**Six-inch dial caliper**

**Who and why**
- Machinists, toolroom hands and home-shop users who want thousandths on a dial, with no battery.

**What it must do**
- Measure outside, inside, step and depth sizes from 0 to 6 in.
- Read to 0.001 in, accurate to ±0.001 in. Opening or closing onto a size must read the same within half a division.
- Marks at least 0.9 mm apart at the pointer's tip.
- Outside jaws reach 35 mm past the beam.
- Inside jaws enter a 6 mm bore to 8 mm deep. Their shape may cost half a division at most.
- Depth measuring works in holes from 8 mm across.
- Zero can be set at any pointer position, by finger, and held.

**Handling**
- One thumb moves it, with 3 to 7 N, and can also creep it onto the work.
- A held size stays put against 20 N along the beam.
- A 50 N shove along the beam, on the slider at its open stop or on the control that holds the size, does no damage.
- A knock must not shift the reading.

**Limits**
- Fits our standard case pocket when closed: 260 x 85 x 16 mm.
- No more than 210 g.
- Bench and machine shop: dust, fine chips, oily and sweaty hands. Measuring faces rub on hard steel for years.

**Making**
- 30,000 a year.
- We are a small-tool maker with our own metal cutting, grinding and casting.
- Our gear hobs are metric, and the finest is module 0.3.

The designer's answer:

**What decides the design**

A division is 0.0254 mm, so half a division, 0.013 mm, is the yardstick for every error. Three things can spend it: a slider that tilts, gears that don't match the inch, and backlash. The loads are small by comparison. The worst is the 50 N shove.

**Beam and slider**

I take a beam 16 mm wide and 3.6 mm thick, with the fixed jaws in one piece with it. The slider wraps it as a T-slot 54 mm long. A plain close-fitting slot is the simple choice, but 0.02 mm of clearance over 54 mm tips a 40 mm jaw by 0.015 mm, and wear only adds to that. So the beam's lower edge is the datum, and a 0.4 mm phosphor bronze gib takes up the upper edge.

The gib has two sprung arches, each pressed down 0.09 mm by a set screw with about 9 N. Drag is 2 x 9 N x 2 faces x 0.15 friction, or 5.4 N. The same 18 N keeps the slider square until the outside jaws' tips see about 15 N (18 x 27 / 31 mm), or the inside jaws' tips about 11 N (18 x 27 / 46 mm). Back plate and lips hold the beam's faces with 0.04 mm of play.

Beam and slider are 420 stainless, which resists sweat and hardens to about 53 HRC. Both are blanked, milled, hardened and then ground on the measuring faces, so each face needs grinding stock and the fixed outside jaw a relief at its root. The head ends of beam and slider are flush when shut and serve for steps.

The inside jaws pass each other 0.06 mm apart, with lands ground to 0.10 mm wide. Their outer corners are then 0.26 mm apart. The 0.04 mm of play at the beam's faces lets the slider rock across the 16 mm beam, which parts the jaws' tips by up to 0.04 x 36.7 / 16 = 0.09 mm more. That makes 0.35 mm, and a 6 mm bore reads at most 0.35² / 12 = 0.010 mm small. Lands of 0.15 mm would leave more to wear, but they would make it 0.45 mm, and 0.45² / 12 = 0.017 mm is over half a division, 0.0127 mm. Full-thickness flat edges would read far worse.

**Making a metric hob read inches**

I want one needle turn per 0.1 in. A pinion straight on the needle would need 2.54 / 0.942 = 2.7 teeth at module 0.3, so there has to be a step-up. A 12-tooth pinion on the rack carries a 49-tooth wheel, which drives an 11-tooth centre pinion. With straight teeth that gives 2.5389 mm a turn. The 0.04% error grows to 0.065 mm over 6 in, or two and a half divisions.

Cutting the rack and its pinions 1.67° askew with the same hob stretches the pitch along the beam to 0.94288 mm. Then 12 x 0.94288 x 11 / 49 = 2.540 mm.

The rack could be cut into the beam, but hardening moves the steel. Growth of 0.05% is 0.08 mm over the range, three divisions. I hob it in hard-rolled 301 strip, which needs no quench, and bond it into a channel in the beam.

**Backlash**

A hairspring on the needle's arbor would have to wind through 60 turns. On a wheel geared to it, it would still need 13. Instead a second 12-tooth pinion runs on the same rack, 18 mm from the first. It drives a second 49-tooth wheel through a small coil spring, and that wheel meshes with the same centre pinion. Both rack pinions turn alike, so the spring never winds further along the stroke.

The spring is 0.2 mm wire, 1.75 coils at 3 mm radius, wound up by three pinion teeth, or 90°. Torque is EIθ/L = 190,000 x 7.9e-5 x 1.57 / 33 = 0.7 N mm, or 0.4 N at the rack before losses at the hooks. Every mesh then rests on one flank in both directions.

The train sits between two 1 mm brass plates, held 3 mm apart by turned pillars. The main plate's screw slots allow 0.3 mm either way, to set the pinions into mesh. That moves the needle's axis, so the dial must follow it. The bridge's ends are arcs about the needle, the dial base is bored to fit them, and the bezel runs on the base's rim. Each fit has 0.06 mm of play.

**Dial, zero and locks**

The needle's tip is 16 mm from its axis, so 100 marks are 2π x 16 / 100 = 1.0 mm apart at its tip. Figures 2.2 mm high stand at every tenth mark of the dial and at each inch of the beam, as the user would otherwise have to count long marks. On the beam each figure follows its mark, so that none shows before its inch is reached; it is whole 0.075 in later. The bezel is 38 mm across. It carries dial, spacer ring and crystal, and turns all the way round on a greased 34 x 1 O-ring. The ring is squeezed only 4%, so a finger can turn it. It also retains the bezel. It isn't shown to keep dust out: 4% is 0.04 mm, and such a cord varies by about 0.08 mm either way, so cord and groove must be matched more closely. A screw and a small steel shoe hold the bezel.

An M3 screw holds the size. It presses the gib onto the beam. With 50 N mm from the fingers it pushes with 50 / (0.2 x 3) = 83 N, and two faces at 0.15 friction hold 25 N. A 50 N sideways shove at mid-head bends its thread root at the rail to about 220 MPa, which half-hard C360 brass stands, as it yields at about 310 MPa.

**Depth, creep and end of travel**

A depth rod in a groove of its own on the beam's back won't do: the channel leaves a floor of 1.1 mm, and a 1 mm groove would leave 0.1 mm. So the rod is a 6.8 x 1 mm strip in the same channel, over the rack, and covers it behind the slider. It is cranked up to a cross head screwed to the slider. A 2.8 mm wide tip reaches into corners.

For creeping, the thumb presses a grooved roller against the beam's lower edge and turns it. Friction should be enough, and it should slip once the jaws are loaded. The roller sits in a nylon holder that is also the thumb grip. A plate across the tail stops the slider after 157.9 mm.

**Making and buying**

At 30,000 a year tools pay for themselves. Housing and dial base are die-cast zinc, the housing with 2° of draft on its outside. The base's rim, O-ring groove and bore are turned in one holding, because they carry the centring. Plates, end stop, gib and needle are stamped. Pinions are turned, hobbed and hardened, with arbors thinner than the tooth roots so the hob runs out. Holder, spacer and crystal are moulded, and the last two have a flat at the gate so its stub stays off the bezel. Small screws and the O-ring are bought.

**Order of assembly**

1. Bond the rack, feed on the slider from the tail, and fit gib and gib screws.
2. Screw on the depth rod and grind its tip flush with the jaws shut.
3. Build the movement aside, wind the spring, and pin it through setting holes. Lower it into mesh, screw it down, and pull the pin.
4. Fit housing, dial base with O-ring, end stop and thumb grip.
5. Push on the bezel with its dial, press on the needle with the jaws closed, and snap in the crystal.
6. Fit the shoe and both lock screws, then check against gauge blocks.

**Check against the brief**

- Range: met, 157.9 mm of travel for 152.4.
- Reading to 0.001 in: met by the train's ratio. Accuracy of ±0.001 in, and the same reading both ways: to be tested.
- Marks: met, 1.0 mm at the needle's tip.
- Outside reach: met, 40 mm.
- Inside: met by sum; the jaws enter a 6 mm bore for about 9 mm, and their shape costs up to 0.010 mm.
- Depth in 8 mm holes: met; the rod is 6.9 mm across its corners.
- Zero setting: the bezel turns all round; its finger force and hold are to be tested.
- Thumb force: 5.4 N by sum, to be tested. Creep: to be tested.
- Held size: 25 N by sum, to be tested.
- 50 N shove: met by sum. The lock screw sees 220 MPa of its 310, and an end stop screw about 46 MPa in shear, even if one takes the whole shove; soft 304 yields at about 120 MPa in shear.
- Knock: to be tested. The pinions run at fixed centres, and the spring can yield.
- Case: met, 233.5 x 76.7 x 14.3 mm.
- Mass: about 180 g estimated, to be weighed.
- Dust, sweat and jaw wear: to be tested. Fine chips: not met while they can reach the pinions.

Fine chips are a need missed. They can fall on the rack ahead of an opened slider, and that can't stay accepted in a machine shop. A brush on the slider must sweep the teeth ahead of the front pinion. The model below doesn't have it, and the caliper can't be released without it. With the jaws shut the brush has 4.8 mm of channel to stand in, below the sprung wheel. Its holder, and bristles that reach the bottom of the teeth, have to be worked out. Then it has to be tried with real chips, as its drag adds to the thumb's 5.4 N and only 1.6 N are left.

Nothing seals against liquid, and with oily and sweaty hands that stays open too. A trial must show whether the movement still runs freely; if it doesn't, the housing's joints need seals and the open channel a wiper ahead of the front pinion.

I accept some weak spots. Above about 15 N at the outside jaws' tips, or 11 N at the inside jaws', the slider tilts and reads wrong. The rod, fully out, bends for good at about 10 N across its flat (10 x 158 / 1.13 = 1,400 MPa). The rack relies on its bond. One end stop screw hole leaves only 0.6 mm to the channel. The spacer's flat hides up to 0.6 mm of the outer ends of a few marks. The needle's bore must be masked for painting, which is slow. The beam's tenths carry no figures, so the user counts them from the last inch.

design.py (build123d, millimetres) builds the pieces and their assembly, and ends with product, the parts list, where each made piece names the folder of its shop programs. Its other words: bodies: what moves as one, the first standing still; joins: how the copies of a body hold; joints: a tree, each at 0 in the pose drawn; after: joints that move first; holds_by: the pair that keeps a setting, or hand, or load; stops: copies that meet at the end of a range; couples: gears, screws, belts and cables; springs: their two ends; order: each copy with the way it comes from, and how far; show: about six seconds of the product at work; stands: false if it is held, hung or bolted down; comes_out: pulls right out; yearly: how many are made in a year; spec: the ratings, loads, sizes and flows of such a product; tolerances: datums, sizes and fits that matter, by piece. Part 1 of 2:

FILE: design.py
"""In the pieces x runs along the beam from the outside jaws' faces, y toward the inside jaws."""
from math import acos, atan2, cos, degrees, pi, radians, sin, sqrt, tan

from build123d import *

TENTH = 2.54

# Beam and jaws
BEAM_W, BEAM_T, HEAD, TAIL = 16, 3.6, -14.5, 219
EDGE = BEAM_W / 2
FIELD_W, FIELD_DEEP, EDGE_BREAK = 13.6, 0.15, 0.3
FIELD_END, FIELD_R = 215, 3.2  # under the end stop, whose screws clamp on the full face
CHANNEL_LOW, CHANNEL_HIGH = -2.7, 4.5
CHANNEL_START, CHANNEL_DEEP, CHANNEL_R = 10, 2.5, 3.2
TICKS, TICK_L, INCH_TICK_L, TICK_DEEP = 61, 2.5, 3.3, 0.2
JAW_TIP, JAW_TOE = -48, (5.7, -44.5)
RELIEF, RELIEF_END = 1.1, -20
BEVEL_START, BEVEL_W, BEVEL_DEEP = -37, 5.5, 1.4  # the ground bevels end square
NIB_X, NIB_ROOT, NIB_TIP, NIB_W, NIB_BELLY = -6.4, 13, 28.7, 6.1, (4.6, 22)
NIB_FACE, NIB_RELIEF, NIB_BEVEL_W = 17, 0.4, 3.4
NIB_GAP, NIB_LAND = 0.06, 0.1  # the inside jaws pass close and are ground to narrow lands, so a 5 mm bore reads within 0.013
NIB_T = (BEAM_T - NIB_GAP) / 2

# Slider; heights are from its back
BACK, PLAY, LIP_T, LIP_Y = 1.2, 0.04, 0.8, 4.6  # back plate and lips hold the beam's faces
FRONT, REAR, SLIDER_W, JAW_ROOT = 0.5, 54.5, 24.5, 14.3
SIDE, MID, FACE = SLIDER_W / 2, BACK + BEAM_T / 2, BACK + BEAM_T
TOP = FACE + PLAY + LIP_T
ARM_Y, GUIDE_Y, SCREW_Y = 4, 8.7, 10.3
GIB_T, GIB_H, GIB_HOLE, GIB_SCREWS = 0.4, 3.2, 0.9, (7.5, 47.5)
ARCH_L, ARCH_H, ARCH_FREE, ARCH_R = 10, 0.1, 0.19, 2  # the gib's arches: span, height as fitted and free, bend radius
FLAT_TIP, CONE_TIP = 1.5, 0.4  # the gib screws' points
GIB_BACK = EDGE + GIB_T
LOCK_X, KNOB_D, KNOB_NECK, KNOB_CHAMFER, FLUTES = 41, 5.8, 0.8, 0.4, (16, 0.35)
SLIDE_LOCK, BEZEL_LOCK = (7.3, 4.8, 0), (6, 4.8, 0.8)  # shank, head and collar lengths
LOCK_M, LOCK_PITCH, CLAMP_M, CLAMP_PITCH, LOCK_RELIEF, LOCK_CHAMFER = 3, 0.5, 2.5, 0.45, (0.33, 1.3), 0.3
SMALL_M, SMALL_PITCH, SMALL_HOLE, SMALL_THREAD, GIB_M, GIB_SCREW_L = 1.6, 0.35, 1.8, 3.6, 2, 3
SINK_D, SUNK_PROUD, STOP_SCREW_L, ROD_SCREW_L = 3.2, 0.2, 6, 4

# Depth rod and end stop
ROD_W, ROD_T, ROD_TIP_W = 6.8, 1, 2.8
ROD_X, ROD_HEAD_L, ROD_TIP_L, CRANK_X, CRANK_ANGLE, CRANK_R = 44.9, 4.4, 6, 48.5, 35, 1.5
ROD_Y, ROD = (CHANNEL_LOW + CHANNEL_HIGH) / 2, FACE - FIELD_DEEP - ROD_T
CRANK_H = TOP - ROD
CRANK_L = CRANK_H / tan(radians(CRANK_ANGLE))
ROD_SCREWS = [(ROD_X, y) for y in (-SCREW_Y, SCREW_Y)]
STOP_X, STOP_L, STOP_W, STOP_T, STOP_PITCH = 214.7, 14.6, 4.6, 2.5, 12
STROKE = STOP_X - STOP_W / 2 - REAR

# Thumb roller and its holder
ROLLER_X, ROLLER_Y, ROLLER_D, ROLLER_H, ROLLER_RIBS = 60.7, -13.3, 11.5, 6, (48, 0.2)
AXLE_D, ROLLER_GAP, ROLLER_CONE, ROLLER_FLOAT = 3, 3, 25, 0.3
GRIP_START, GRIP_H, GRIP_ARC, GRIP_TEETH = 41.5, 5.2, ((42, -17.3), (48, -17.8), (REAR, -15.8)), 10
HOOK_END, HOOK_T, HOOK_LOW, HOOK_GAP = 66.6, 2.6, -18, 0.3
HOLDER_X, HOLDER_SEAT, HOLDER_BORE, PEG_X, PEG_D, PEG_L, PEG_HOLE = 47.5, 2.5, 3.5, 52, 1.9, 1.5, 2

# Gear train: 12-tooth pinions on the rack and a 49:11 step-up give 0.1 in a turn of the needle
MODULE, PRESSURE, SHIFT, BACKLASH = 0.3, 20, 0.35, 0.02
PINION_Z, WHEEL_Z, CENTRE_Z = 12, 49, 11
PITCH = TENTH * WHEEL_Z / CENTRE_Z / PINION_Z
SKEW = degrees(acos(pi * MODULE / PITCH))  # rack and pinions are hobbed 1.67 degrees askew, which stretches the metric pitch to fit the inch
RACK_START, RACK_TEETH, RACK_W, RACK_T = 14.5, 194, 2.8, 1.1
BORE, ARBOR_BORE, JOURNAL_BORE, FIT, ARBOR_CHAMFER, TOOTH_CHAMFER = 2, 1.3, 1.6, 0.03, 0.1, 0.2
JOURNAL_D, PRESS_D, ARBOR_D, PIVOT_D, SPIGOT_D = JOURNAL_BORE - FIT, ARBOR_BORE + 0.02, ARBOR_BORE - FIT, BORE - FIT, BORE + 0.05
DIAL_X = 26
PINION_R, PINION_TIP, CENTRES = PITCH * PINION_Z / (2 * pi), MODULE * (PINION_Z / 2 + 1 + SHIFT), MODULE * (WHEEL_Z + CENTRE_Z) / 2
PITCH_LINE = CHANNEL_HIGH - RACK_W + MODULE
ARBOR_Y = PITCH_LINE - SHIFT * MODULE - PINION_R
ARBOR_X = sqrt(CENTRES**2 - ARBOR_Y**2)

# Movement, about the dial's centre
PLATE_T, PLATE_D, PLATE_W, PLATE_BAR, PILLAR_D, PILLAR_H, END_PLAY, OIL_SINK = 1, 23, 15, (10, 23.4), 3, 3, 0.05, 0.2
ARBORS = [(-ARBOR_X, ARBOR_Y), (ARBOR_X, ARBOR_Y)]
PILLARS = [(0, 5), (0, -5)]
PLATE_SCREWS = [(0, SCREW_Y), (-2.6, -SCREW_Y), (2.6, -SCREW_Y)]
MESH_FLOAT = 0.2  # the plate's screws stand in slots, so that the pinions can be set into mesh
HOUSING_SCREWS = [(x, y) for x in (-10, 10) for y in (-SCREW_Y, SCREW_Y)]
SLIDER_THREADS = [(DIAL_X + x, y) for x, y in PLATE_SCREWS + HOUSING_SCREWS] + ROD_SCREWS
PINION_L, WHEEL_T, ANCHOR_D, ANCHOR_T, ANCHOR_HUB = 3.1, 1, 7.8, 0.6, (5.2, 0.7)  # the hub guides the spring's coil
WIRE_D, COIL_R, COILS, COIL_PITCH, HOOK_R, HOOK_L, HOOK_HOLE, WIND_UP = 0.2, 3, 1.75, 0.22, 0.3, 0.4, 0.5, 90
SETTING_R, SETTING_HOLE = 1.7, 0.6  # holes in bridge, anchor disc and sprung wheel, which line up when the spring is wound
PINION, TRAIN, BRIDGE = TOP - END_PLAY - PINION_L, TOP + PLATE_T + END_PLAY, TOP + PLATE_T + PILLAR_H
ANCHOR = TRAIN + WHEEL_T + FIT

# Housing and dial
HOUSING_END, HOUSING_T, READING_BEVEL = REAR - 0.2, 2.1, 2.8
DECK = TOP + HOUSING_T
DRUM_D, OPENING, LUG_W, LUG_DROP, LUG_END, LUG_L = 35, (34, 16), 6, 2.9, -18.4, 6
WIPER, ROOM_H, ROOM_W, CLEAR = (2, 0.6), 1.3, 8.4, 0.2  # ribs between the slider's lips, and room for the depth rod's head
BEZEL_D, BEZEL_H, BEZEL_MOUTH, BEZEL_CHAMFER, BEZEL_RIBS = 38, 6, 35, 0.4, (120, 0.25)
BEZEL_BORE, BEZEL_LIP, LEAD_IN, BEZEL_GAP = 36, 1.5, (36.8, 0.85), 0.15
CORD, SQUEEZE, GLAND_D, GLAND_W, GLAND_Z, GROOVE_W = 1, 0.04, 34.5, 1.2, 1.2, 1.3  # a greased O-ring 34 x 1 keeps the bezel on and hardly brakes it
GROOVE_D = GLAND_D + 2 * (CORD - SQUEEZE)
BASE_D, BASE_FOOT, BASE_H, BASE_FLOOR, PILOT_D = BEZEL_BORE - 0.06, 35.5, 3.1, 1.6, PLATE_D + 0.06
BASE_HOLE, BASE_SINK, WHEEL_ROOM, ANCHOR_ROOM = 2.2, 3.8, 0.4, (27, 10)
DIAL_D, DIAL_T, DIAL_HOLE = BEZEL_BORE - 0.1, 0.5, 2.6
DIVISIONS, SCALE_R, MARK_W, MARK_L, FIFTH_MARK_L, MARK_DEEP = 100, 17.1, 0.3, 1.9, 2.8, DIAL_T / 4
FIGURE_R, FIGURE_Y, FIGURE_W, FIGURE_PITCH = 12.6, -5.3, 0.95, 1.75  # places on dial and beam, width between the strokes' middles, and spacing
FIGURE_STROKES = {"a": (0, 1, 0), "b": (0.5, 0.5, 90), "c": (0.5, -0.5, 90), "d": (0, -1, 0), "e": (-0.5, -0.5, 90), "f": (-0.5, 0.5, 90), "g": (0, 0, 0)}
FIGURES = ["abcdef", "bc", "abdeg", "abcdg", "bcfg", "acdfg", "acdefg", "abc", "abcdefg", "abcdfg"]  # the strokes of 0 to 9
UNDERCUT_D, UNDERCUT_H, CRYSTAL_BAND = 35.2, 1.1, 0.09  # the crystal domes to pass the bezel's mouth, and springs into an undercut behind it
CRYSTAL_D, CRYSTAL_T, CRYSTAL_RISE, CRYSTAL_CHAMFER, SPACER_BORE = UNDERCUT_D + 0.1, 1, 0.9, 0.3, 33.9
GATE_ROOM = 0.5  # a flat on the rims of crystal and spacer ring keeps each gate's stub off the bezel
NEEDLE_L, NEEDLE_TAIL, NEEDLE_HUB, NEEDLE_T, NEEDLE_ANGLE = 16, 6.6, 2.8, 0.3, 70
NEEDLE_BORE, SEAT_D, COLLAR_H, NECK_D, NECK = 1, 1.04, 0.3, 1.5, BRIDGE + PLATE_T + 0.1
NEEDLE_GAP = 0.5  # the needle clears the dial with the bezel at the top of its float on the O-ring
SHOE_T, SHOE_W, SHOE_TOP, SHOE_LOW, SHOE_R, SHOE_HOLE, SHOE_FOOT = 0.6, 5.5, 4.4, -3.2, 0.9, 2.7, BEZEL_D / 2 - SIDE
BEZEL, DIAL, RING = DECK + BEZEL_GAP, DECK + BASE_H + END_PLAY, DECK + GLAND_Z + GLAND_W / 2
GROOVE_Z = RING - CORD / 2 - BEZEL
CRYSTAL, NEEDLE = BEZEL + BEZEL_H - BEZEL_LIP, DIAL + DIAL_T + NEEDLE_GAP
SPACER_H = CRYSTAL - DIAL - DIAL_T
CRYSTAL_GATE, SPACER_GATE = BEZEL_MOUTH / 2 - GATE_ROOM, BEZEL_BORE / 2 - GATE_ROOM

UP = (Align.CENTER, Align.CENTER, Align.MIN)
FROM_X = (Align.MIN, Align.CENTER)


def polar(r, angle):
    return r * cos(angle), r * sin(angle)


def pinion_turn(x):
    return 90 + degrees((DIAL_X + x - RACK_START) / PINION_R)


def wheel_turn(x):
    line = degrees(atan2(ARBOR_Y, x))
    return line + 180 + (180 + line * CENTRE_Z) / WHEEL_Z


WHEEL_SETTING, ANCHOR_SETTING = (polar(SETTING_R, radians(90 - wheel_turn(-ARBOR_X) - turn)) for turn in (0, 360 * COILS))
BRIDGE_SETTING = (-ARBOR_X, ARBOR_Y + SETTING_R)


def gear(teeth, shift):
    """An involute outline, with a tooth on +x."""
    pressure, r = radians(PRESSURE), MODULE * teeth / 2
    base, root, tip = r * cos(pressure), r + MODULE * (shift - 1.25), r + MODULE * (shift + 1)
    involute = lambda a: tan(a) - a
    half = lambda at: (MODULE * (pi / 2 + 2 * shift * tan(pressure)) - BACKLASH) / (2 * r) + involute(pressure) - involute(acos(base / at))
    with BuildSketch() as outline:
        with BuildLine():
            for a in (2 * pi * k / teeth for k in range(teeth)):
                for way in (-1, 1):
                    Line([polar(at, a + way * half(base)) for at in (root, base)])
                    ThreePointArc([polar(at, a + way * half(at)) for at in (base, (base + tip) / 2, tip)])
                RadiusArc(polar(tip, a + half(tip)), polar(tip, a - half(tip)), tip)
                RadiusArc(polar(root, a + 2 * pi / teeth - half(base)), polar(root, a + half(base)), root)
        make_face()
    return outline.sketch


def wedge(x, z, run, rise, y0, y1):
    """What a bevel takes off between y0 and y1: it starts at the edge (x, z) and climbs by rise over run."""
    with BuildPart() as cut:
        with BuildSketch(Plane.XZ.offset(-y0)):
            Polygon((x, z), (x + run, z + rise), (x, z + rise), align=None)
        extrude(amount=y1 - y0, dir=(0, 1, 0))
    return cut.part


def bent_strip(points, thickness, radius):
    """The side view of a strip whose middle runs through the points (x, z)."""
    with BuildSketch(Plane.XZ) as section:
        with BuildLine():
            FilletPolyline(points, radius=radius + thickness / 2)
        trace(line_width=thickness)
    return section.sketch


def figures(places):
    """Draws numbers in straight strokes as wide as the dial's marks, each number at its place."""
    strokes = [place * Pos(FIGURE_W * x + FIGURE_PITCH * (k - (len(str(number)) - 1) / 2), FIGURE_W * y) * Rot(0, 0, turn)
               for number, place in places.items() for k, digit in enumerate(str(number))
               for x, y, turn in [FIGURE_STROKES[stroke] for stroke in FIGURES[int(digit)]]]
    with Locations(*strokes):
        Rectangle(FIGURE_W + MARK_W, MARK_W)


def nib(way):
    """An inside jaw's outline: its back bulges toward way."""
    x = lambda w: NIB_X + way * w
    with BuildSketch() as outline:
        with BuildLine():
            ThreePointArc((x(NIB_W), NIB_ROOT), (x(NIB_BELLY[0]), NIB_BELLY[1]), (NIB_X, NIB_TIP))
            Polyline((NIB_X, NIB_TIP), (NIB_X, NIB_FACE), (x(NIB_RELIEF), NIB_FACE - NIB_RELIEF), (x(NIB_RELIEF), NIB_ROOT + 1))
            TangentArc((x(NIB_RELIEF), NIB_ROOT + 1), (x(NIB_RELIEF - 1), NIB_ROOT), tangent=(0, -1))
            Line((x(NIB_RELIEF - 1), NIB_ROOT), (x(NIB_W), NIB_ROOT))
        make_face()
    return outline.sketch


def beam_outline():
    with BuildSketch() as outline:
        Polygon((TAIL, -EDGE), (TAIL, EDGE), (NIB_X + NIB_W, EDGE), (NIB_X + NIB_W, NIB_ROOT), (HEAD, NIB_ROOT), (HEAD, -EDGE),
                (-JAW_TOE[0], JAW_TOE[1]), (0, JAW_TIP), (0, RELIEF_END), (-RELIEF, RELIEF_END + RELIEF), (-RELIEF, -EDGE), align=None)
        add(nib(1))
    return outline.sketch


def make_beam():
    with BuildPart() as beam:
        extrude(beam_outline(), BEAM_T)
        with Locations((HEAD, EDGE, 0)):  # room for the moving inside jaw
            Box(-HEAD, NIB_TIP, BEAM_T - NIB_T, align=Align.MIN, mode=Mode.SUBTRACT)
        with BuildSketch(Plane.XY.offset(BEAM_T)), Locations((FIELD_END, 0)):
            RectangleRounded(FIELD_END - HEAD + FIELD_R + 1, FIELD_W, FIELD_R, align=(Align.MAX, Align.CENTER))
        extrude(amount=-FIELD_DEEP, mode=Mode.SUBTRACT)
        with BuildSketch(Plane.XY.offset(BEAM_T)), Locations((CHANNEL_START, ROD_Y)):
            RectangleRounded(TAIL, CHANNEL_HIGH - CHANNEL_LOW, CHANNEL_R, align=FROM_X)
        extrude(amount=-CHANNEL_DEEP, mode=Mode.SUBTRACT)
        for step, length in ((1, TICK_L), (10, INCH_TICK_L)):
            with BuildSketch(Plane.XZ.offset(FIELD_W / 2)), Locations([(FRONT + k * TENTH, BEAM_T - FIELD_DEEP) for k in range(0, TICKS, step)]):
                Polygon((-TICK_DEEP * tan(pi / 6), 0), (0, -TICK_DEEP), (TICK_DEEP * tan(pi / 6), 0), align=None)
            extrude(amount=-length, mode=Mode.SUBTRACT)
        with BuildSketch(Plane.XY.offset(BEAM_T - FIELD_DEEP)):  # each inch's figure follows its mark
            figures({k: Pos(FRONT + (10 * k + 0.5) * TENTH, FIGURE_Y) for k in range(1, TICKS // 10 + 1)})
        extrude(amount=-TICK_DEEP, mode=Mode.SUBTRACT)
        with BuildSketch(Plane.YZ), Locations((0, BEAM_T / 2)), GridLocations(BEAM_W, BEAM_T, 2, 2):
            RegularPolygon(EDGE_BREAK, 4)
        extrude(amount=TAIL, mode=Mode.SUBTRACT)
        add([wedge(0, BEAM_T - BEVEL_DEEP, -BEVEL_W, BEVEL_DEEP, JAW_TIP, BEVEL_START),
             wedge(0, BEVEL_DEEP, -BEVEL_W, -BEVEL_DEEP, JAW_TIP, BEVEL_START),
             wedge(NIB_X, BEAM_T - NIB_T + NIB_LAND, NIB_BEVEL_W, NIB_T - NIB_LAND, NIB_FACE, NIB_TIP)], mode=Mode.SUBTRACT)
        with Locations(Pos(STOP_X, 0) * Rot(X=180)), GridLocations(0, STOP_PITCH, 1, 2):  # sunk, so that the roller passes the screws
            CounterSinkHole(SMALL_HOLE / 2, SINK_D / 2, counter_sink_angle=90)
    return beam.part


def slider_outline():
    with BuildSketch() as outline:
        Polygon((0, JAW_TIP), JAW_TOE, (JAW_ROOT, -SIDE), (REAR, -SIDE), (REAR, SIDE), (NIB_X + 1, SIDE), (NIB_X + 1, NIB_ROOT), (HEAD, NIB_ROOT),
                (HEAD, ARM_Y), (FRONT, ARM_Y), (FRONT, -SIDE), (0, -SIDE - FRONT), align=None)
        add(nib(-1))
    return outline.sketch


def make_slider():
    with BuildPart() as slider:
        extrude(slider_outline(), TOP)
        with Locations((HEAD, -EDGE, BACK)):  # a T-slot guides the beam
            Box(REAR - HEAD, EDGE + GUIDE_Y, BEAM_T + PLAY, align=Align.MIN, mode=Mode.SUBTRACT)
        with Locations((HEAD, -LIP_Y, BACK)):
            Box(REAR - HEAD, 2 * LIP_Y, TOP, align=Align.MIN, mode=Mode.SUBTRACT)
        with Locations((HEAD, 0, BACK + NIB_T)):
            Box(FRONT - HEAD, NIB_TIP, TOP, align=Align.MIN, mode=Mode.SUBTRACT)
        with Locations((HEAD, NIB_ROOT, 0), (HEAD, JAW_TIP, 0), (HEAD, JAW_TIP, FACE)):  # both jaws lie in the beam's plane
            Box(JAW_ROOT - HEAD, -JAW_TIP - SIDE, BACK, align=Align.MIN, mode=Mode.SUBTRACT)
        add([wedge(0, FACE - BEVEL_DEEP, BEVEL_W, BEVEL_DEEP, JAW_TIP, BEVEL_START),
             wedge(0, BACK + BEVEL_DEEP, BEVEL_W, -BEVEL_DEEP, JAW_TIP, BEVEL_START),
             wedge(NIB_X, BACK + NIB_T - NIB_LAND, -NIB_BEVEL_W, NIB_LAND - NIB_T, NIB_FACE, NIB_TIP)], mode=Mode.SUBTRACT)
        with Locations((0, 0, TOP)), Locations(SLIDER_THREADS):  # drilled through
            Hole(SMALL_M / 2, SMALL_THREAD)
            Hole((SMALL_M - SMALL_PITCH) / 2)
        with BuildSketch(Plane.XZ.offset(-SIDE)):
            with Locations([(x, MID) for x in GIB_SCREWS]):
                Circle(GIB_M / 2)
            with Locations((LOCK_X, MID)):
                Circle(LOCK_M / 2)
        extrude(amount=SIDE, mode=Mode.SUBTRACT)
        with BuildSketch(Plane.XZ), Locations((HOLDER_X, MID)):
            Circle(SMALL_M / 2)
        extrude(amount=SIDE, mode=Mode.SUBTRACT)
        with BuildSketch(Plane.XZ), Locations((PEG_X, MID)):
            Circle(PEG_HOLE / 2)
        extrude(amount=SIDE, mode=Mode.SUBTRACT)
    return slider.part


def make_rack():
    """Its origin is on the pitch line, in the first gap"""
    tip, root, back = -MODULE, 1.25 * MODULE, RACK_W - MODULE
    half = lambda y: PITCH / 4 - y * tan(radians(PRESSURE))
    teeth = [(k * PITCH + way * half(y), y) for k in range(RACK_TEETH) for way, y in ((-1, tip), (-1, root), (1, root), (1, tip))]
    with BuildPart() as rack:
        with BuildSketch():
            Polygon((-PITCH, back), (-PITCH, tip), *teeth, (RACK_TEETH * PITCH, tip), (RACK_TEETH * PITCH, back), align=None)
        extrude(amount=RACK_T / cos(radians(SKEW)), dir=(-sin(radians(SKEW)), 0, cos(radians(SKEW))))
    return rack.part


def make_gib():
    """It lies flat on the beam but for two arches, which its screws press down by 0.09 mm with 9 N each"""
    arches = [(x + way * ARCH_L / 2, GIB_T / 2 + ARCH_H * (way == 0)) for x in GIB_SCREWS for way in (-1, 0, 1)]
    with BuildPart() as gib:
        extrude(bent_strip([(FRONT, GIB_T / 2), *arches, (REAR, GIB_T / 2)], GIB_T, ARCH_R), GIB_H / 2, both=True)
        with Locations((GIB_SCREWS[1], 0)):
            Hole(GIB_HOLE / 2)
    return gib.part


def rod_outline(head_x=ROD_X):
    low, high, shoulder = ROD_Y - ROD_W / 2, ROD_Y + ROD_W / 2, TAIL - ROD_TIP_L
    start, neck = head_x - ROD_HEAD_L / 2, head_x + ROD_HEAD_L / 2
    with BuildSketch() as outline:
        Polygon((start, -SIDE), (neck, -SIDE), (neck, low), (TAIL, low), (TAIL, low + ROD_TIP_W), (shoulder, low + ROD_TIP_W), (shoulder, high),
                (neck, high), (neck, SIDE), (start, SIDE), align=None)
        fillet(outline.vertices().filter_by_position(Axis.X, start, shoulder), 0.6)
    return outline.sketch

def make_depth_rod():
    """It is cranked up between the lips to a cross head, which two countersunk screws locate on the slider"""
    low, high = ROD_T / 2, CRANK_H + ROD_T / 2
    with BuildPart() as rod:
        extrude(rod_outline(), CRANK_H + ROD_T)
        side = bent_strip([(DIAL_X, high), (CRANK_X, high), (CRANK_X + CRANK_L, low), (TAIL, low)], ROD_T, CRANK_R)
        extrude(side, SLIDER_W, both=True, mode=Mode.INTERSECT)
        with Locations((0, 0, CRANK_H + ROD_T)), Locations(ROD_SCREWS):
            CounterSinkHole(SMALL_HOLE / 2, SINK_D / 2, counter_sink_angle=90)
    return rod.part


def make_end_stop():
    with BuildPart() as stop:
        with BuildSketch():
            RectangleRounded(STOP_W, STOP_L, 1)
        extrude(amount=STOP_T)
        with GridLocations(0, STOP_PITCH, 1, 2):
            Hole(SMALL_M / 2)
    return stop.part


def opening():
    """Room for the movement, in housing and dial base; the slider closes it from below"""
    with BuildSketch() as room:
        SlotOverall(*OPENING)
        RectangleRounded(PLATE_BAR[0] + 4 * MESH_FLOAT, PLATE_BAR[1] + 4 * MESH_FLOAT, 1)
    return room.sketch


def rod_room():
    """Room for the depth rod's head and crank, under the housing"""
    with BuildPart() as room:
        with BuildSketch():
            with Locations((ROD_X - DIAL_X, 0)):
                Rectangle(ROD_HEAD_L + 2 * CLEAR, SLIDER_W + 2)
            with Locations((ROD_X - DIAL_X, ROD_Y)):
                Rectangle(CRANK_X + CRANK_L - ROD_X, ROOM_W, align=FROM_X)
        extrude(amount=ROOM_H)
    return room.part

def make_housing(tapped=True):
    with BuildPart() as housing:
        with BuildSketch():
            with Locations((FRONT - DIAL_X, 0)):
                RectangleRounded(HOUSING_END - FRONT, SLIDER_W, 0.5, align=FROM_X)
            Circle(DRUM_D / 2)
            with Locations((0, LUG_END)):
                Rectangle(LUG_W, -LUG_END, align=(Align.CENTER, Align.MIN))
        extrude(amount=HOUSING_T, taper=2)
        chamfer(housing.faces().sort_by(Axis.Z)[-1].edges(), 0.25)
        with BuildSketch(), Locations((0, LUG_END)):  # lug for the bezel lock
            Rectangle(LUG_W, LUG_L, align=(Align.CENTER, Align.MIN))
        extrude(amount=-LUG_DROP, taper=2)
        add(wedge(FRONT - DIAL_X, 0.6, READING_BEVEL, HOUSING_T - 0.6, -SIDE, SIDE), mode=Mode.SUBTRACT)
        extrude(opening(), HOUSING_T, mode=Mode.SUBTRACT)
        add(rod_room(), mode=Mode.SUBTRACT)
        with BuildSketch(), Locations((FRONT - DIAL_X, 0), (HOUSING_END - WIPER[0] - DIAL_X, 0)):
            Rectangle(WIPER[0], 2 * (LIP_Y - CLEAR), align=FROM_X)
        extrude(amount=-WIPER[1], taper=2)
        with Locations(HOUSING_SCREWS):
            Hole(SMALL_HOLE / 2)
        if tapped:
            with Locations(Plane.XZ.offset(-LUG_END)):
                Hole(CLAMP_M / 2, LUG_L + 1)
    return housing.part


def bridge_outline():
    """Its ends are arcs about the needle, and centre the dial base"""
    with BuildSketch() as outline:
        Circle(PLATE_D / 2)
        Rectangle(PLATE_D + 1, PLATE_W, mode=Mode.INTERSECT)
        fillet(outline.vertices().filter_by(lambda v: abs(v.Y) > 1), 1)
    return outline.sketch


def bearings(arbor_bore):
    """The pillars' holes, and three bearings with sinks that keep their drop of clock oil"""
    with Locations(PILLARS):
        Hole(BORE / 2)
    for places, d in ((ARBORS, arbor_bore), ([(0, 0)], BORE)):
        with Locations((0, 0, PLATE_T)), Locations(places):
            CounterSinkHole(d / 2, d / 2 + OIL_SINK, counter_sink_angle=90)


def make_main_plate():
    with BuildPart() as plate:
        with BuildSketch():
            add(bridge_outline())
            RectangleRounded(*PLATE_BAR, 0.6)
            with Locations([(x, y * (SCREW_Y + 1) / SCREW_Y) for x, y in PLATE_SCREWS]):
                SlotCenterToCenter(2 * (1 + MESH_FLOAT), SMALL_HOLE, rotation=90, mode=Mode.SUBTRACT)
        extrude(amount=PLATE_T)
        bearings(JOURNAL_BORE)
    return plate.part


def make_bridge():
    with BuildPart() as bridge:
        extrude(bridge_outline(), PLATE_T)
        bearings(ARBOR_BORE)
        with Locations(BRIDGE_SETTING):
            Hole(SETTING_HOLE / 2)
    return bridge.part


def make_pillar():
    with BuildPart() as pillar:
        Cylinder(SPIGOT_D / 2, PILLAR_H + 2 * (PLATE_T - ARBOR_CHAMFER))
        chamfer(pillar.edges().filter_by(GeomType.CIRCLE), ARBOR_CHAMFER)
        Cylinder(PILLAR_D / 2, PILLAR_H)
    return pillar.part


def rack_pinion(shoulder):
    """Teeth, journal, a seat for what is pressed against the shoulder, and the upper pivot"""
    with BuildPart() as pinion:
        twist = degrees(PINION_L * tan(radians(SKEW)) / PINION_R)
        add(Solid.extrude_linear_with_rotation(gear(PINION_Z, SHIFT).face(), (0, 0, 0), (0, 0, PINION_L), twist))
        Cone(PINION_TIP - TOOTH_CHAMFER, PINION_TIP - TOOTH_CHAMFER + PINION_L, PINION_L, align=UP, mode=Mode.INTERSECT)
        for d, top in ((JOURNAL_D, shoulder), (PRESS_D, shoulder + WHEEL_T), (ARBOR_D, BRIDGE + PLATE_T)):
            Cylinder(d / 2, top - PINION, align=UP)
        chamfer(pinion.edges().sort_by(Axis.Z)[-1], ARBOR_CHAMFER)
    return pinion.part


def make_drive_pinion():
    return rack_pinion(TRAIN)


def make_preload_pinion():
    return rack_pinion(ANCHOR)


def make_centre_pinion():
    with BuildPart() as pinion:
        with Locations((0, 0, -PLATE_T)):
            for d, top in ((PIVOT_D, NECK), (NECK_D, NEEDLE), (SEAT_D, NEEDLE + NEEDLE_T + COLLAR_H)):
                Cylinder(d / 2, top - TRAIN + PLATE_T, align=UP)
        chamfer(pinion.edges().sort_by(Axis.Z)[-1], ARBOR_CHAMFER)
        extrude(gear(CENTRE_Z, SHIFT), PILLAR_H - 2 * END_PLAY)
    return pinion.part


def make_drive_wheel():
    with BuildPart() as wheel:
        extrude(gear(WHEEL_Z, -SHIFT), WHEEL_T)
        Hole(ARBOR_BORE / 2)
    return wheel.part


def make_sprung_wheel():
    with BuildPart() as wheel:
        extrude(gear(WHEEL_Z, -SHIFT), WHEEL_T)
        Hole(JOURNAL_BORE / 2)
        with Locations((COIL_R, -HOOK_R)):
            Hole(HOOK_HOLE / 2)
        with Locations(WHEEL_SETTING):
            Hole(SETTING_HOLE / 2)
    return wheel.part


def make_anchor_disc():
    with BuildPart() as disc:
        Cylinder(ANCHOR_HUB[0] / 2, ANCHOR_HUB[1], align=UP)
        with Locations((0, 0, ANCHOR_HUB[1])):
            Cylinder(ANCHOR_D / 2, ANCHOR_T, align=UP)
        Hole(ARBOR_BORE / 2)
        with Locations((COIL_R, HOOK_R)):
            Hole(HOOK_HOLE / 2)
        with Locations(ANCHOR_SETTING):
            Hole(SETTING_HOLE / 2)
    return disc.part


def make_preload_spring():
    """It is wound up by WIND_UP degrees between its hooks"""
    with BuildPart() as spring:
        with BuildLine() as path:
            coil = Helix(COIL_PITCH, COILS * COIL_PITCH, COIL_R)
            for end, way in ((0, -1), (1, 1)):
                ahead = way * (coil % end)
                bend = TangentArc(coil @ end, coil @ end + HOOK_R * (ahead + (0, 0, way)), tangent=ahead)
                Line(bend @ 1, bend @ 1 + HOOK_L * (bend % 1))
        with BuildSketch(Plane(path.wire() @ 0, z_dir=path.wire() % 0)):
            Circle(WIRE_D / 2)
        sweep(path=path.wire())
    return spring.part


def make_dial_base(stock=0):
    """Its bore fits the bridge and its rim the bezel; it floats on its screws. With stock it is the casting"""
    with BuildPart() as base:
        Cylinder(BASE_FOOT / 2, GLAND_Z, align=UP)
        with Locations((0, 0, GLAND_Z)):
            Cylinder(BASE_D / 2 + stock, BASE_H + stock - GLAND_Z, align=UP)
        if not stock:
            with BuildSketch(Plane.XY.offset(GLAND_Z)):
                Circle(BEZEL_D / 2)
                Circle(GLAND_D / 2, mode=Mode.SUBTRACT)
            extrude(amount=GLAND_W, mode=Mode.SUBTRACT)
        Hole(PILOT_D / 2 - stock)
        extrude(opening(), WHEEL_ROOM, mode=Mode.SUBTRACT)
        with BuildSketch():
            SlotOverall(*ANCHOR_ROOM)
        extrude(amount=BASE_FLOOR, mode=Mode.SUBTRACT)
        with Locations((0, 0, BASE_H + stock)), Locations(HOUSING_SCREWS):
            CounterBoreHole(BASE_HOLE / 2, BASE_SINK / 2, BASE_H + stock - BASE_FLOOR)
    return base.part


def flutes(d, count, deep):
    """The grooves of a straight knurl or of a ribbed rim."""
    with BuildSketch() as grooves:
        with PolarLocations(d / 2, count, 180 / count):
            RegularPolygon(deep, 4)
    return grooves.sketch


def make_bezel():
    with BuildPart() as bezel:
        Cylinder(BEZEL_D / 2, BEZEL_H, align=UP)
        chamfer(bezel.edges().filter_by(GeomType.CIRCLE), BEZEL_CHAMFER)
        Hole(BEZEL_MOUTH / 2)
        Cylinder(BEZEL_BORE / 2, BEZEL_H - BEZEL_LIP, align=UP, mode=Mode.SUBTRACT)
        Cylinder(UNDERCUT_D / 2, BEZEL_H - BEZEL_LIP + UNDERCUT_H, align=UP, mode=Mode.SUBTRACT)
        Cone(LEAD_IN[0] / 2, BEZEL_BORE / 2, LEAD_IN[1], align=UP, mode=Mode.SUBTRACT)  # lead-in and groove for the O-ring
        with Locations((0, 0, GROOVE_Z)):
            Cylinder(GROOVE_D / 2, GROOVE_W, align=UP, mode=Mode.SUBTRACT)
        extrude(flutes(BEZEL_D, *BEZEL_RIBS), BEZEL_H, mode=Mode.SUBTRACT)
    return bezel.part


def make_crystal():
    with BuildPart() as crystal:
        with BuildSketch(Plane.XZ):
            with BuildLine():
                for z in (0, CRYSTAL_T):
                    TangentArc((0, z + CRYSTAL_RISE), (SPACER_BORE / 2, z), tangent=(1, 0))
                    Line((SPACER_BORE / 2, z), (CRYSTAL_D / 2, z))
                for r, z in ((0, CRYSTAL_RISE), (CRYSTAL_D / 2, 0)):
                    Line((r, z), (r, z + CRYSTAL_T))
            make_face()
        revolve(axis=Axis.Z)
        chamfer(crystal.edges().filter_by(GeomType.CIRCLE).group_by(Axis.Z)[0].sort_by(SortBy.RADIUS)[-1], CRYSTAL_CHAMFER)
        split(bisect_by=Plane.YZ.offset(CRYSTAL_GATE), keep=Keep.BOTTOM)
    return crystal.part


def make_spacer_ring():
    with BuildPart() as ring:
        with BuildSketch():
            Circle(DIAL_D / 2)
            split(bisect_by=Plane.YZ.offset(SPACER_GATE), keep=Keep.BOTTOM)
            offset(amount=(SPACER_BORE - DIAL_D) / 2, mode=Mode.SUBTRACT)
        extrude(amount=SPACER_H)
    return ring.part


def make_dial():
    with BuildPart() as dial:
        with BuildSketch():
            Circle(DIAL_D / 2)
            Circle(DIAL_HOLE / 2, mode=Mode.SUBTRACT)
        extrude(amount=DIAL_T)
        with BuildSketch(Plane.XY.offset(DIAL_T)):
            for count, length in ((DIVISIONS, MARK_L), (DIVISIONS // 5, FIFTH_MARK_L)):
                with PolarLocations(SCALE_R - length / 2, count):
                    Rectangle(length, MARK_W)
            figures({k: Rot(0, 0, -360 * k / DIVISIONS) * Pos(FIGURE_R, 0) * Rot(0, 0, -90) for k in range(0, DIVISIONS, 10)})
        extrude(amount=-MARK_DEEP, mode=Mode.SUBTRACT)
    return dial.part


def make_needle():
    with BuildPart() as needle:
        with BuildSketch():
            Polygon((NEEDLE_L, NEEDLE_T / 2), (-NEEDLE_TAIL, 0.45), (-NEEDLE_TAIL, -0.45), (NEEDLE_L, -NEEDLE_T / 2), align=None)
            Circle(NEEDLE_HUB / 2)
        extrude(amount=NEEDLE_T)
        Cylinder((NEEDLE_BORE + NEEDLE_T) / 2, NEEDLE_T + COLLAR_H, align=UP)
        Hole(NEEDLE_BORE / 2)
    return needle.part


def make_bezel_clamp():
    """A shoe about the lock screw's axis: its top bears on the bezel, and its foot passes under the lug to bear on the slider."""
    low = SHOE_LOW - SHOE_T
    with BuildPart() as shoe:
        with BuildSketch(Plane.YZ) as section:
            Polygon((0, SHOE_TOP), (-SHOE_T, SHOE_TOP), (-SHOE_T, low), (SHOE_FOOT, low), (SHOE_FOOT, SHOE_LOW), (0, SHOE_LOW), align=None)
            fillet(section.vertices().sort_by_distance((0, SHOE_LOW))[0], SHOE_R)
            fillet(section.vertices().sort_by_distance((-SHOE_T, low))[0], SHOE_R + SHOE_T)
        extrude(amount=SHOE_W / 2, both=True)
        with Locations(Plane.XZ):
            Hole(SHOE_HOLE / 2)
    return shoe.part


def lock_screw(m, length, head, collar):
    """Its origin is under the head; the shank points to -z."""
    with BuildPart() as screw:
        with Locations((0, 0, collar + KNOB_NECK)):
            Cylinder(KNOB_D / 2, head - collar - KNOB_NECK, align=UP)
        chamfer(screw.edges().sort_by(Axis.Z)[-1], KNOB_CHAMFER)
        with Locations((0, 0, collar)):
            Cone(KNOB_D / 2 - KNOB_NECK, KNOB_D / 2, KNOB_NECK, align=UP)
        Cylinder(KNOB_D / 2 - KNOB_NECK, head, align=UP)
        extrude(flutes(KNOB_D, *FLUTES), head, mode=Mode.SUBTRACT)
        with Locations((0, 0, -length)):
            Cylinder(m / 2, length, align=UP)
        chamfer(screw.edges().sort_by(Axis.Z)[0], LOCK_CHAMFER)
        with BuildSketch():
            Circle(m)
            Circle(m / 2 - LOCK_RELIEF[0], mode=Mode.SUBTRACT)
        extrude(amount=-LOCK_RELIEF[1], mode=Mode.SUBTRACT)
    return screw.part


def make_slide_lock_screw():
    return lock_screw(LOCK_M, *SLIDE_LOCK)


def make_bezel_lock_screw():
    return lock_screw(CLAMP_M, *BEZEL_LOCK)


def roller_profile():
    """Half the roller, from its middle plane: the coned inner face wedges on the beam's corner."""
    r, touch, slope = ROLLER_D / 2, EDGE_BREAK - ROLLER_Y - EDGE, tan(radians(ROLLER_CONE))
    return [(AXLE_D / 2, 0), (AXLE_D / 2, ROLLER_GAP / 2), (touch - (BEAM_T - ROLLER_GAP) / 2 / slope, ROLLER_GAP / 2),
            (r, BEAM_T / 2 + (r - touch) * slope), (r, ROLLER_H / 2 - 0.2), (r - 0.2, ROLLER_H / 2)]


def make_thumb_roller():
    with BuildPart() as roller:
        with BuildSketch(Plane.XZ):
            Polygon((0, 0), *roller_profile(), (0, ROLLER_H / 2), align=None)
        revolve(axis=Axis.Z)
        extrude(flutes(ROLLER_D, *ROLLER_RIBS), ROLLER_H, mode=Mode.SUBTRACT)
        mirror(about=Plane.XY)
    return roller.part


def make_roller_holder():
    with BuildPart() as holder:
        with BuildSketch():
            with BuildLine():
                crest = ThreePointArc(*GRIP_ARC)
                Polyline(GRIP_ARC[2], (REAR, -SIDE), (GRIP_START, -SIDE), (GRIP_START, -14), GRIP_ARC[0])
            make_face()
            with Locations([crest @ (k / (GRIP_TEETH + 1)) for k in range(1, GRIP_TEETH + 1)]):
                Circle(0.35, mode=Mode.SUBTRACT)
        extrude(amount=GRIP_H / 2, both=True)
        with BuildSketch() as hook:  # under the roller
            Polygon((REAR, GRIP_ARC[2][1]), (ROLLER_X, HOOK_LOW), (HOOK_END, HOOK_LOW), (HOOK_END, -EDGE - HOOK_GAP),
                    (REAR + HOOK_GAP, -EDGE - HOOK_GAP), (REAR + HOOK_GAP, -SIDE), (REAR, -SIDE), align=None)
            fillet(hook.vertices().sort_by_distance((HOOK_END, HOOK_LOW))[0], 5)
            with Locations((ROLLER_X, ROLLER_Y - AXLE_D / 2 - ROLLER_FLOAT + ROLLER_D / 2)):
                SlotOverall(ROLLER_D, AXLE_D + 0.2, rotation=90, mode=Mode.SUBTRACT)
        extrude(amount=HOOK_T / 2, both=True)
        with BuildSketch(Plane.XZ.offset(SIDE)), Locations((PEG_X, 0)):  # a peg keeps it from turning on its screw
            Circle(PEG_D / 2)
        extrude(amount=-PEG_L)
        with Locations(Plane.XZ.offset(SIDE + HOLDER_SEAT + GRIP_H)), Locations((HOLDER_X, 0)):
            CounterBoreHole(SMALL_HOLE / 2, HOLDER_BORE / 2, GRIP_H)
    return holder.part


def cross_recess(d, z):
    with BuildSketch(Plane.XY.offset(z)) as cross:
        Rectangle(d, d / 4)
        Rectangle(d / 4, d)
    return cross.sketch


def screw(d, length):
    """ISO 7045 pan head screw."""
    with BuildPart() as part:
        Cylinder(d, 0.81 * d, align=UP)
        fillet(part.edges().sort_by(Axis.Z)[-1], 0.4 * d)
        extrude(cross_recess(d, 0.81 * d), -d / 2, mode=Mode.SUBTRACT)
        with Locations((0, 0, -length)):
            Cylinder(d / 2, length, align=UP)
    return part.part


def sunk_screw(length):
    """ISO 7046 M1.6 countersunk screw; its origin is in the face of the work."""
    r, head, tip = SMALL_M / 2, 1.5, SUNK_PROUD - length
    with BuildPart() as part:
        with BuildSketch(Plane.XZ):
            Polygon((0, SUNK_PROUD), (0, tip), (r, tip), (r, r - SINK_D / 2), (head, head - SINK_D / 2), (head, SUNK_PROUD), align=None)
        revolve(axis=Axis.Z)
        extrude(cross_recess(SMALL_M, SUNK_PROUD), -r, mode=Mode.SUBTRACT)
    return part.part


def set_screw(tip_d):
    """M2x3 set screw with a 90 degree point: flat to ISO 4026, or a cone to ISO 4027."""
    with BuildPart() as part:
        with Locations((0, 0, -GIB_SCREW_L)):
            Cylinder(GIB_M / 2, GIB_SCREW_L, align=UP)
        chamfer(part.edges().sort_by(Axis.Z)[0], (GIB_M - tip_d) / 2)
        with BuildSketch():
            RegularPolygon(0.45, 6, major_radius=False)
        extrude(amount=-1.2, mode=Mode.SUBTRACT)
    return part.part


def at(x, y, z, turn=0, tilt=0):
    """A place on the caliper, which lies with its tail toward -y."""
    return Rot(0, 0, -90) * Pos(x, y, z) * Rot(tilt, 0, turn)


def point(x, y, z):
    return list(at(x, y, z).position)


SPRUNG = (DIAL_X - ARBOR_X, ARBOR_Y)
DRIVEN = (DIAL_X + ARBOR_X, ARBOR_Y)
SPRING = at(*SPRUNG, ANCHOR + (ANCHOR_HUB[1] - COILS * COIL_PITCH) / 2, wheel_turn(-ARBOR_X))
SHOE_Y, GIB_SCREW_Y = -BEZEL_D / 2, GIB_BACK + ARCH_H + GIB_SCREW_L

if __name__ == "__main__":
    pillar = make_pillar()
    short, long = screw(SMALL_M, 4), screw(SMALL_M, 6)
    assembly = Compound(children=[
        at(0, 0, BACK) * make_beam(),  # Beam-1
        at(RACK_START, PITCH_LINE, FACE - CHANNEL_DEEP) * make_rack(),  # Rack-1
        at(STOP_X, 0, FACE) * make_end_stop(),  # End stop-1
        *[at(STOP_X, y, BACK, tilt=180) * sunk_screw(STOP_SCREW_L) for y in (-STOP_PITCH / 2, STOP_PITCH / 2)],  # Stop screw
        at(0, 0, 0) * make_slider(),  # Slider-1
        at(0, EDGE, MID, tilt=-90) * make_gib(),  # Gib-1
        at(GIB_SCREWS[0], GIB_SCREW_Y, MID, tilt=-90) * set_screw(FLAT_TIP),  # Gib screw-1
        at(GIB_SCREWS[1], GIB_SCREW_Y - (GIB_HOLE - CONE_TIP) / 2, MID, tilt=-90) * set_screw(CONE_TIP),  # Tipped gib screw-1
        at(LOCK_X, GIB_BACK + SLIDE_LOCK[0], MID, tilt=-90) * make_slide_lock_screw(),  # Slide lock screw-1
        at(DIAL_X, 0, TOP) * make_main_plate(),  # Main plate-1
        *[at(DIAL_X + x, y, TOP + PLATE_T) * short for x, y in PLATE_SCREWS],  # Plate screw
        *[at(DIAL_X + x, y, BRIDGE - PILLAR_H / 2) * pillar for x, y in PILLARS],  # Pillar
        at(DIAL_X, 0, BRIDGE) * make_bridge(),  # Bridge-1
        at(*DRIVEN, PINION, pinion_turn(ARBOR_X)) * make_drive_pinion(),  # Drive pinion-1
        at(*SPRUNG, PINION, pinion_turn(-ARBOR_X)) * make_preload_pinion(),  # Preload pinion-1
        at(*DRIVEN, TRAIN, wheel_turn(ARBOR_X)) * make_drive_wheel(),  # Drive wheel-1
        at(*SPRUNG, TRAIN, wheel_turn(-ARBOR_X)) * make_sprung_wheel(),  # Sprung wheel-1
        SPRING * make_preload_spring(),  # Preload spring-1
        at(*SPRUNG, ANCHOR, wheel_turn(-ARBOR_X) + 360 * COILS) * make_anchor_disc(),  # Anchor disc-1
        at(DIAL_X, 0, TRAIN) * make_centre_pinion(),  # Centre pinion-1
        at(DIAL_X, 0, TOP) * make_housing(),  # Housing-1
        at(0, 0, ROD) * make_depth_rod(),  # Depth rod-1
        *[at(x, y, TOP + ROD_T) * sunk_screw(ROD_SCREW_L) for x, y in ROD_SCREWS],  # Rod screw
        at(DIAL_X, 0, DECK) * make_dial_base(),  # Dial base-1
        *[at(DIAL_X + x, y, DECK + BASE_FLOOR) * long for x, y in HOUSING_SCREWS],  # Housing screw
        at(DIAL_X, 0, RING) * Torus((GLAND_D + CORD) / 2, CORD / 2),  # O-ring-1
        at(DIAL_X, 0, DIAL, 90) * make_dial(),  # Dial-1
        at(DIAL_X, 0, NEEDLE, NEEDLE_ANGLE) * make_needle(),  # Needle-1
        at(DIAL_X, 0, BEZEL) * make_bezel(),  # Bezel-1
        at(DIAL_X, 0, CRYSTAL) * make_crystal(),  # Crystal-1
        at(DIAL_X, 0, DIAL + DIAL_T) * make_spacer_ring(),  # Spacer ring-1
        at(DIAL_X, SHOE_Y, TOP) * make_bezel_clamp(),  # Bezel clamp-1
        at(DIAL_X, SHOE_Y - SHOE_T, TOP, tilt=90) * make_bezel_lock_screw(),  # Bezel lock screw-1
        at(0, 0, MID) * make_roller_holder(),  # Roller holder-1
        at(HOLDER_X, -SIDE - HOLDER_SEAT, MID, tilt=90) * long,  # Holder screw-1
        at(ROLLER_X, ROLLER_Y, MID) * make_thumb_roller(),  # Thumb roller-1
    ])

ALONG, ACROSS, Z = [0, -1, 0], [1, 0, 0], [0, 0, 1]
BELOW, OUTWARD = [0, 0, -1], [-1, 0, 0]
STEEL, BRASS = "stainless steel 420", "brass C260"


def made(name, material, finish, **more):
    return {name: {"folder": name.lower().replace(" ", "_"), "material": material, "finish": finish, **more}}


def thread(male, start, end, d, pitch):
    return [{"male": male, "d": d, "pitch": pitch, "from": start, "to": end}]


def put(*copies, way=Z, travel=15):
    return {"put": list(copies), "from": way, "travel": travel}


def hinge(name, x, y, **more):
    return {"name": name, "type": "hinge", "on": "slider", "moves": name, "at": point(x, y, MID), "axis": Z, **more}


product = {
    "name": "Dial caliper, 6 in",
    "yearly": 30000,
    "pieces": {
        **made("Beam", STEEL, "stainless steel"),
        **made("Rack", "stainless spring steel 301", "stainless steel"),
        **made("End stop", "stainless steel 304", "polished stainless steel"),
        **made("Slider", STEEL, "stainless steel", threads=thread(False, [LOCK_X, SIDE, MID], [LOCK_X, GUIDE_Y, MID], LOCK_M, LOCK_PITCH)),
        **made("Gib", "phosphor bronze", "bronze"),
        **made("Slide lock screw", "brass C360", "nickel", threads=thread(True, [0, 0, 0], [0, 0, -SLIDE_LOCK[0]], LOCK_M, LOCK_PITCH)),
        **made("Bezel lock screw", "brass C360", "nickel", threads=thread(True, [0, 0, 0], [0, 0, -BEZEL_LOCK[0]], CLAMP_M, CLAMP_PITCH)),
        **made("Main plate", BRASS, "brass"),
        **made("Bridge", BRASS, "brass"),
        **made("Pillar", "brass C360", "brass"),
        **made("Drive pinion", STEEL, "stainless steel"),
        **made("Preload pinion", STEEL, "stainless steel"),
        **made("Centre pinion", STEEL, "stainless steel"),
        **made("Drive wheel", BRASS, "brass"),
        **made("Sprung wheel", BRASS, "brass"),
        **made("Anchor disc", "brass C360", "brass"),
        **made("Preload spring", "stainless spring steel 301", "stainless steel", flexible=True),
        **made("Housing", "zinc", "#8a8a88 paint", threads=thread(False, [0, LUG_END, 0], [0, LUG_END + LUG_L, 0], CLAMP_M, CLAMP_PITCH)),
        **made("Depth rod", STEEL, "stainless steel"),
        **made("Dial base", "zinc", "grey metal"),
        **made("Dial", "aluminium 5052-H32", "white paint", inside="black paint"),  # the ticks and figures are filled black after the white coat
        **made("Needle", "aluminium 5052-H32", "black paint"),
        **made("Bezel", "aluminium 6063-T6", "aluminium"),
        **made("Crystal", "acrylic", "clear"),
        **made("Spacer ring", "ABS", "white plastic"),
        **made("Bezel clamp", STEEL, "stainless steel"),
        **made("Roller holder", "PA6-GF30", "black plastic"),
        **made("Thumb roller", "brass C360", "nickel"),
        **{name: {"bought": f"countersunk screw ISO 7046 M1.6x{length}", "material": "stainless steel 304", "finish": "stainless steel",
                  "threads": thread(True, [0, 0, (SMALL_M - SINK_D) / 2], [0, 0, SUNK_PROUD - length], SMALL_M, SMALL_PITCH)}
           for name, length in (("Stop screw", STOP_SCREW_L), ("Rod screw", ROD_SCREW_L))},
        "Plate screw": {"bought": "ISO7045 M1.6x4"},
        "Housing screw": {"bought": "ISO7045 M1.6x6"},
        "Holder screw": {"bought": "ISO7045 M1.6x6"},
        "Gib screw": {"bought": "ISO4026 M2x3"},
        "Tipped gib screw": {"bought": "cone point set screw ISO 4027 M2x3", "material": "stainless steel 304", "finish": "stainless steel",
                             "threads": thread(True, [0, 0, 0], [0, 0, (GIB_M - CONE_TIP) / 2 - GIB_SCREW_L], GIB_M, 0.4)},
        "O-ring": {"bought": "ORING 34x1"},  # nitrile, stretched 1.5%; drawn round though it is squeezed 4%
    },
    "bodies": {
        "beam": ["Beam-1", "Rack-1", "End stop-1", "Stop screw-1", "Stop screw-2"],
        # Gib and bezel clamp give a little under their screws
        "slider": ["Slider-1", "Gib-1", "Gib screw-1", "Tipped gib screw-1", "Main plate-1", "Bridge-1", "Pillar-1", "Pillar-2", "Housing-1", "Depth rod-1",
                   "Dial base-1", "O-ring-1", "Bezel clamp-1", "Roller holder-1", "Holder screw-1", "Rod screw-1", "Rod screw-2",
                   *(f"Plate screw-{k}" for k in (1, 2, 3)), *(f"Housing screw-{k}" for k in (1, 2, 3, 4))],
        "drive arbor": ["Drive pinion-1", "Drive wheel-1"],
        "preload arbor": ["Preload pinion-1", "Anchor disc-1", "Preload spring-1"],
        "sprung wheel": ["Sprung wheel-1"],
        "needle": ["Centre pinion-1", "Needle-1"],
        "bezel": ["Bezel-1", "Crystal-1", "Spacer ring-1", "Dial-1"],
        "roller": ["Thumb roller-1"],
        "slide lock": ["Slide lock screw-1"],
        "bezel lock": ["Bezel lock screw-1"],
    },
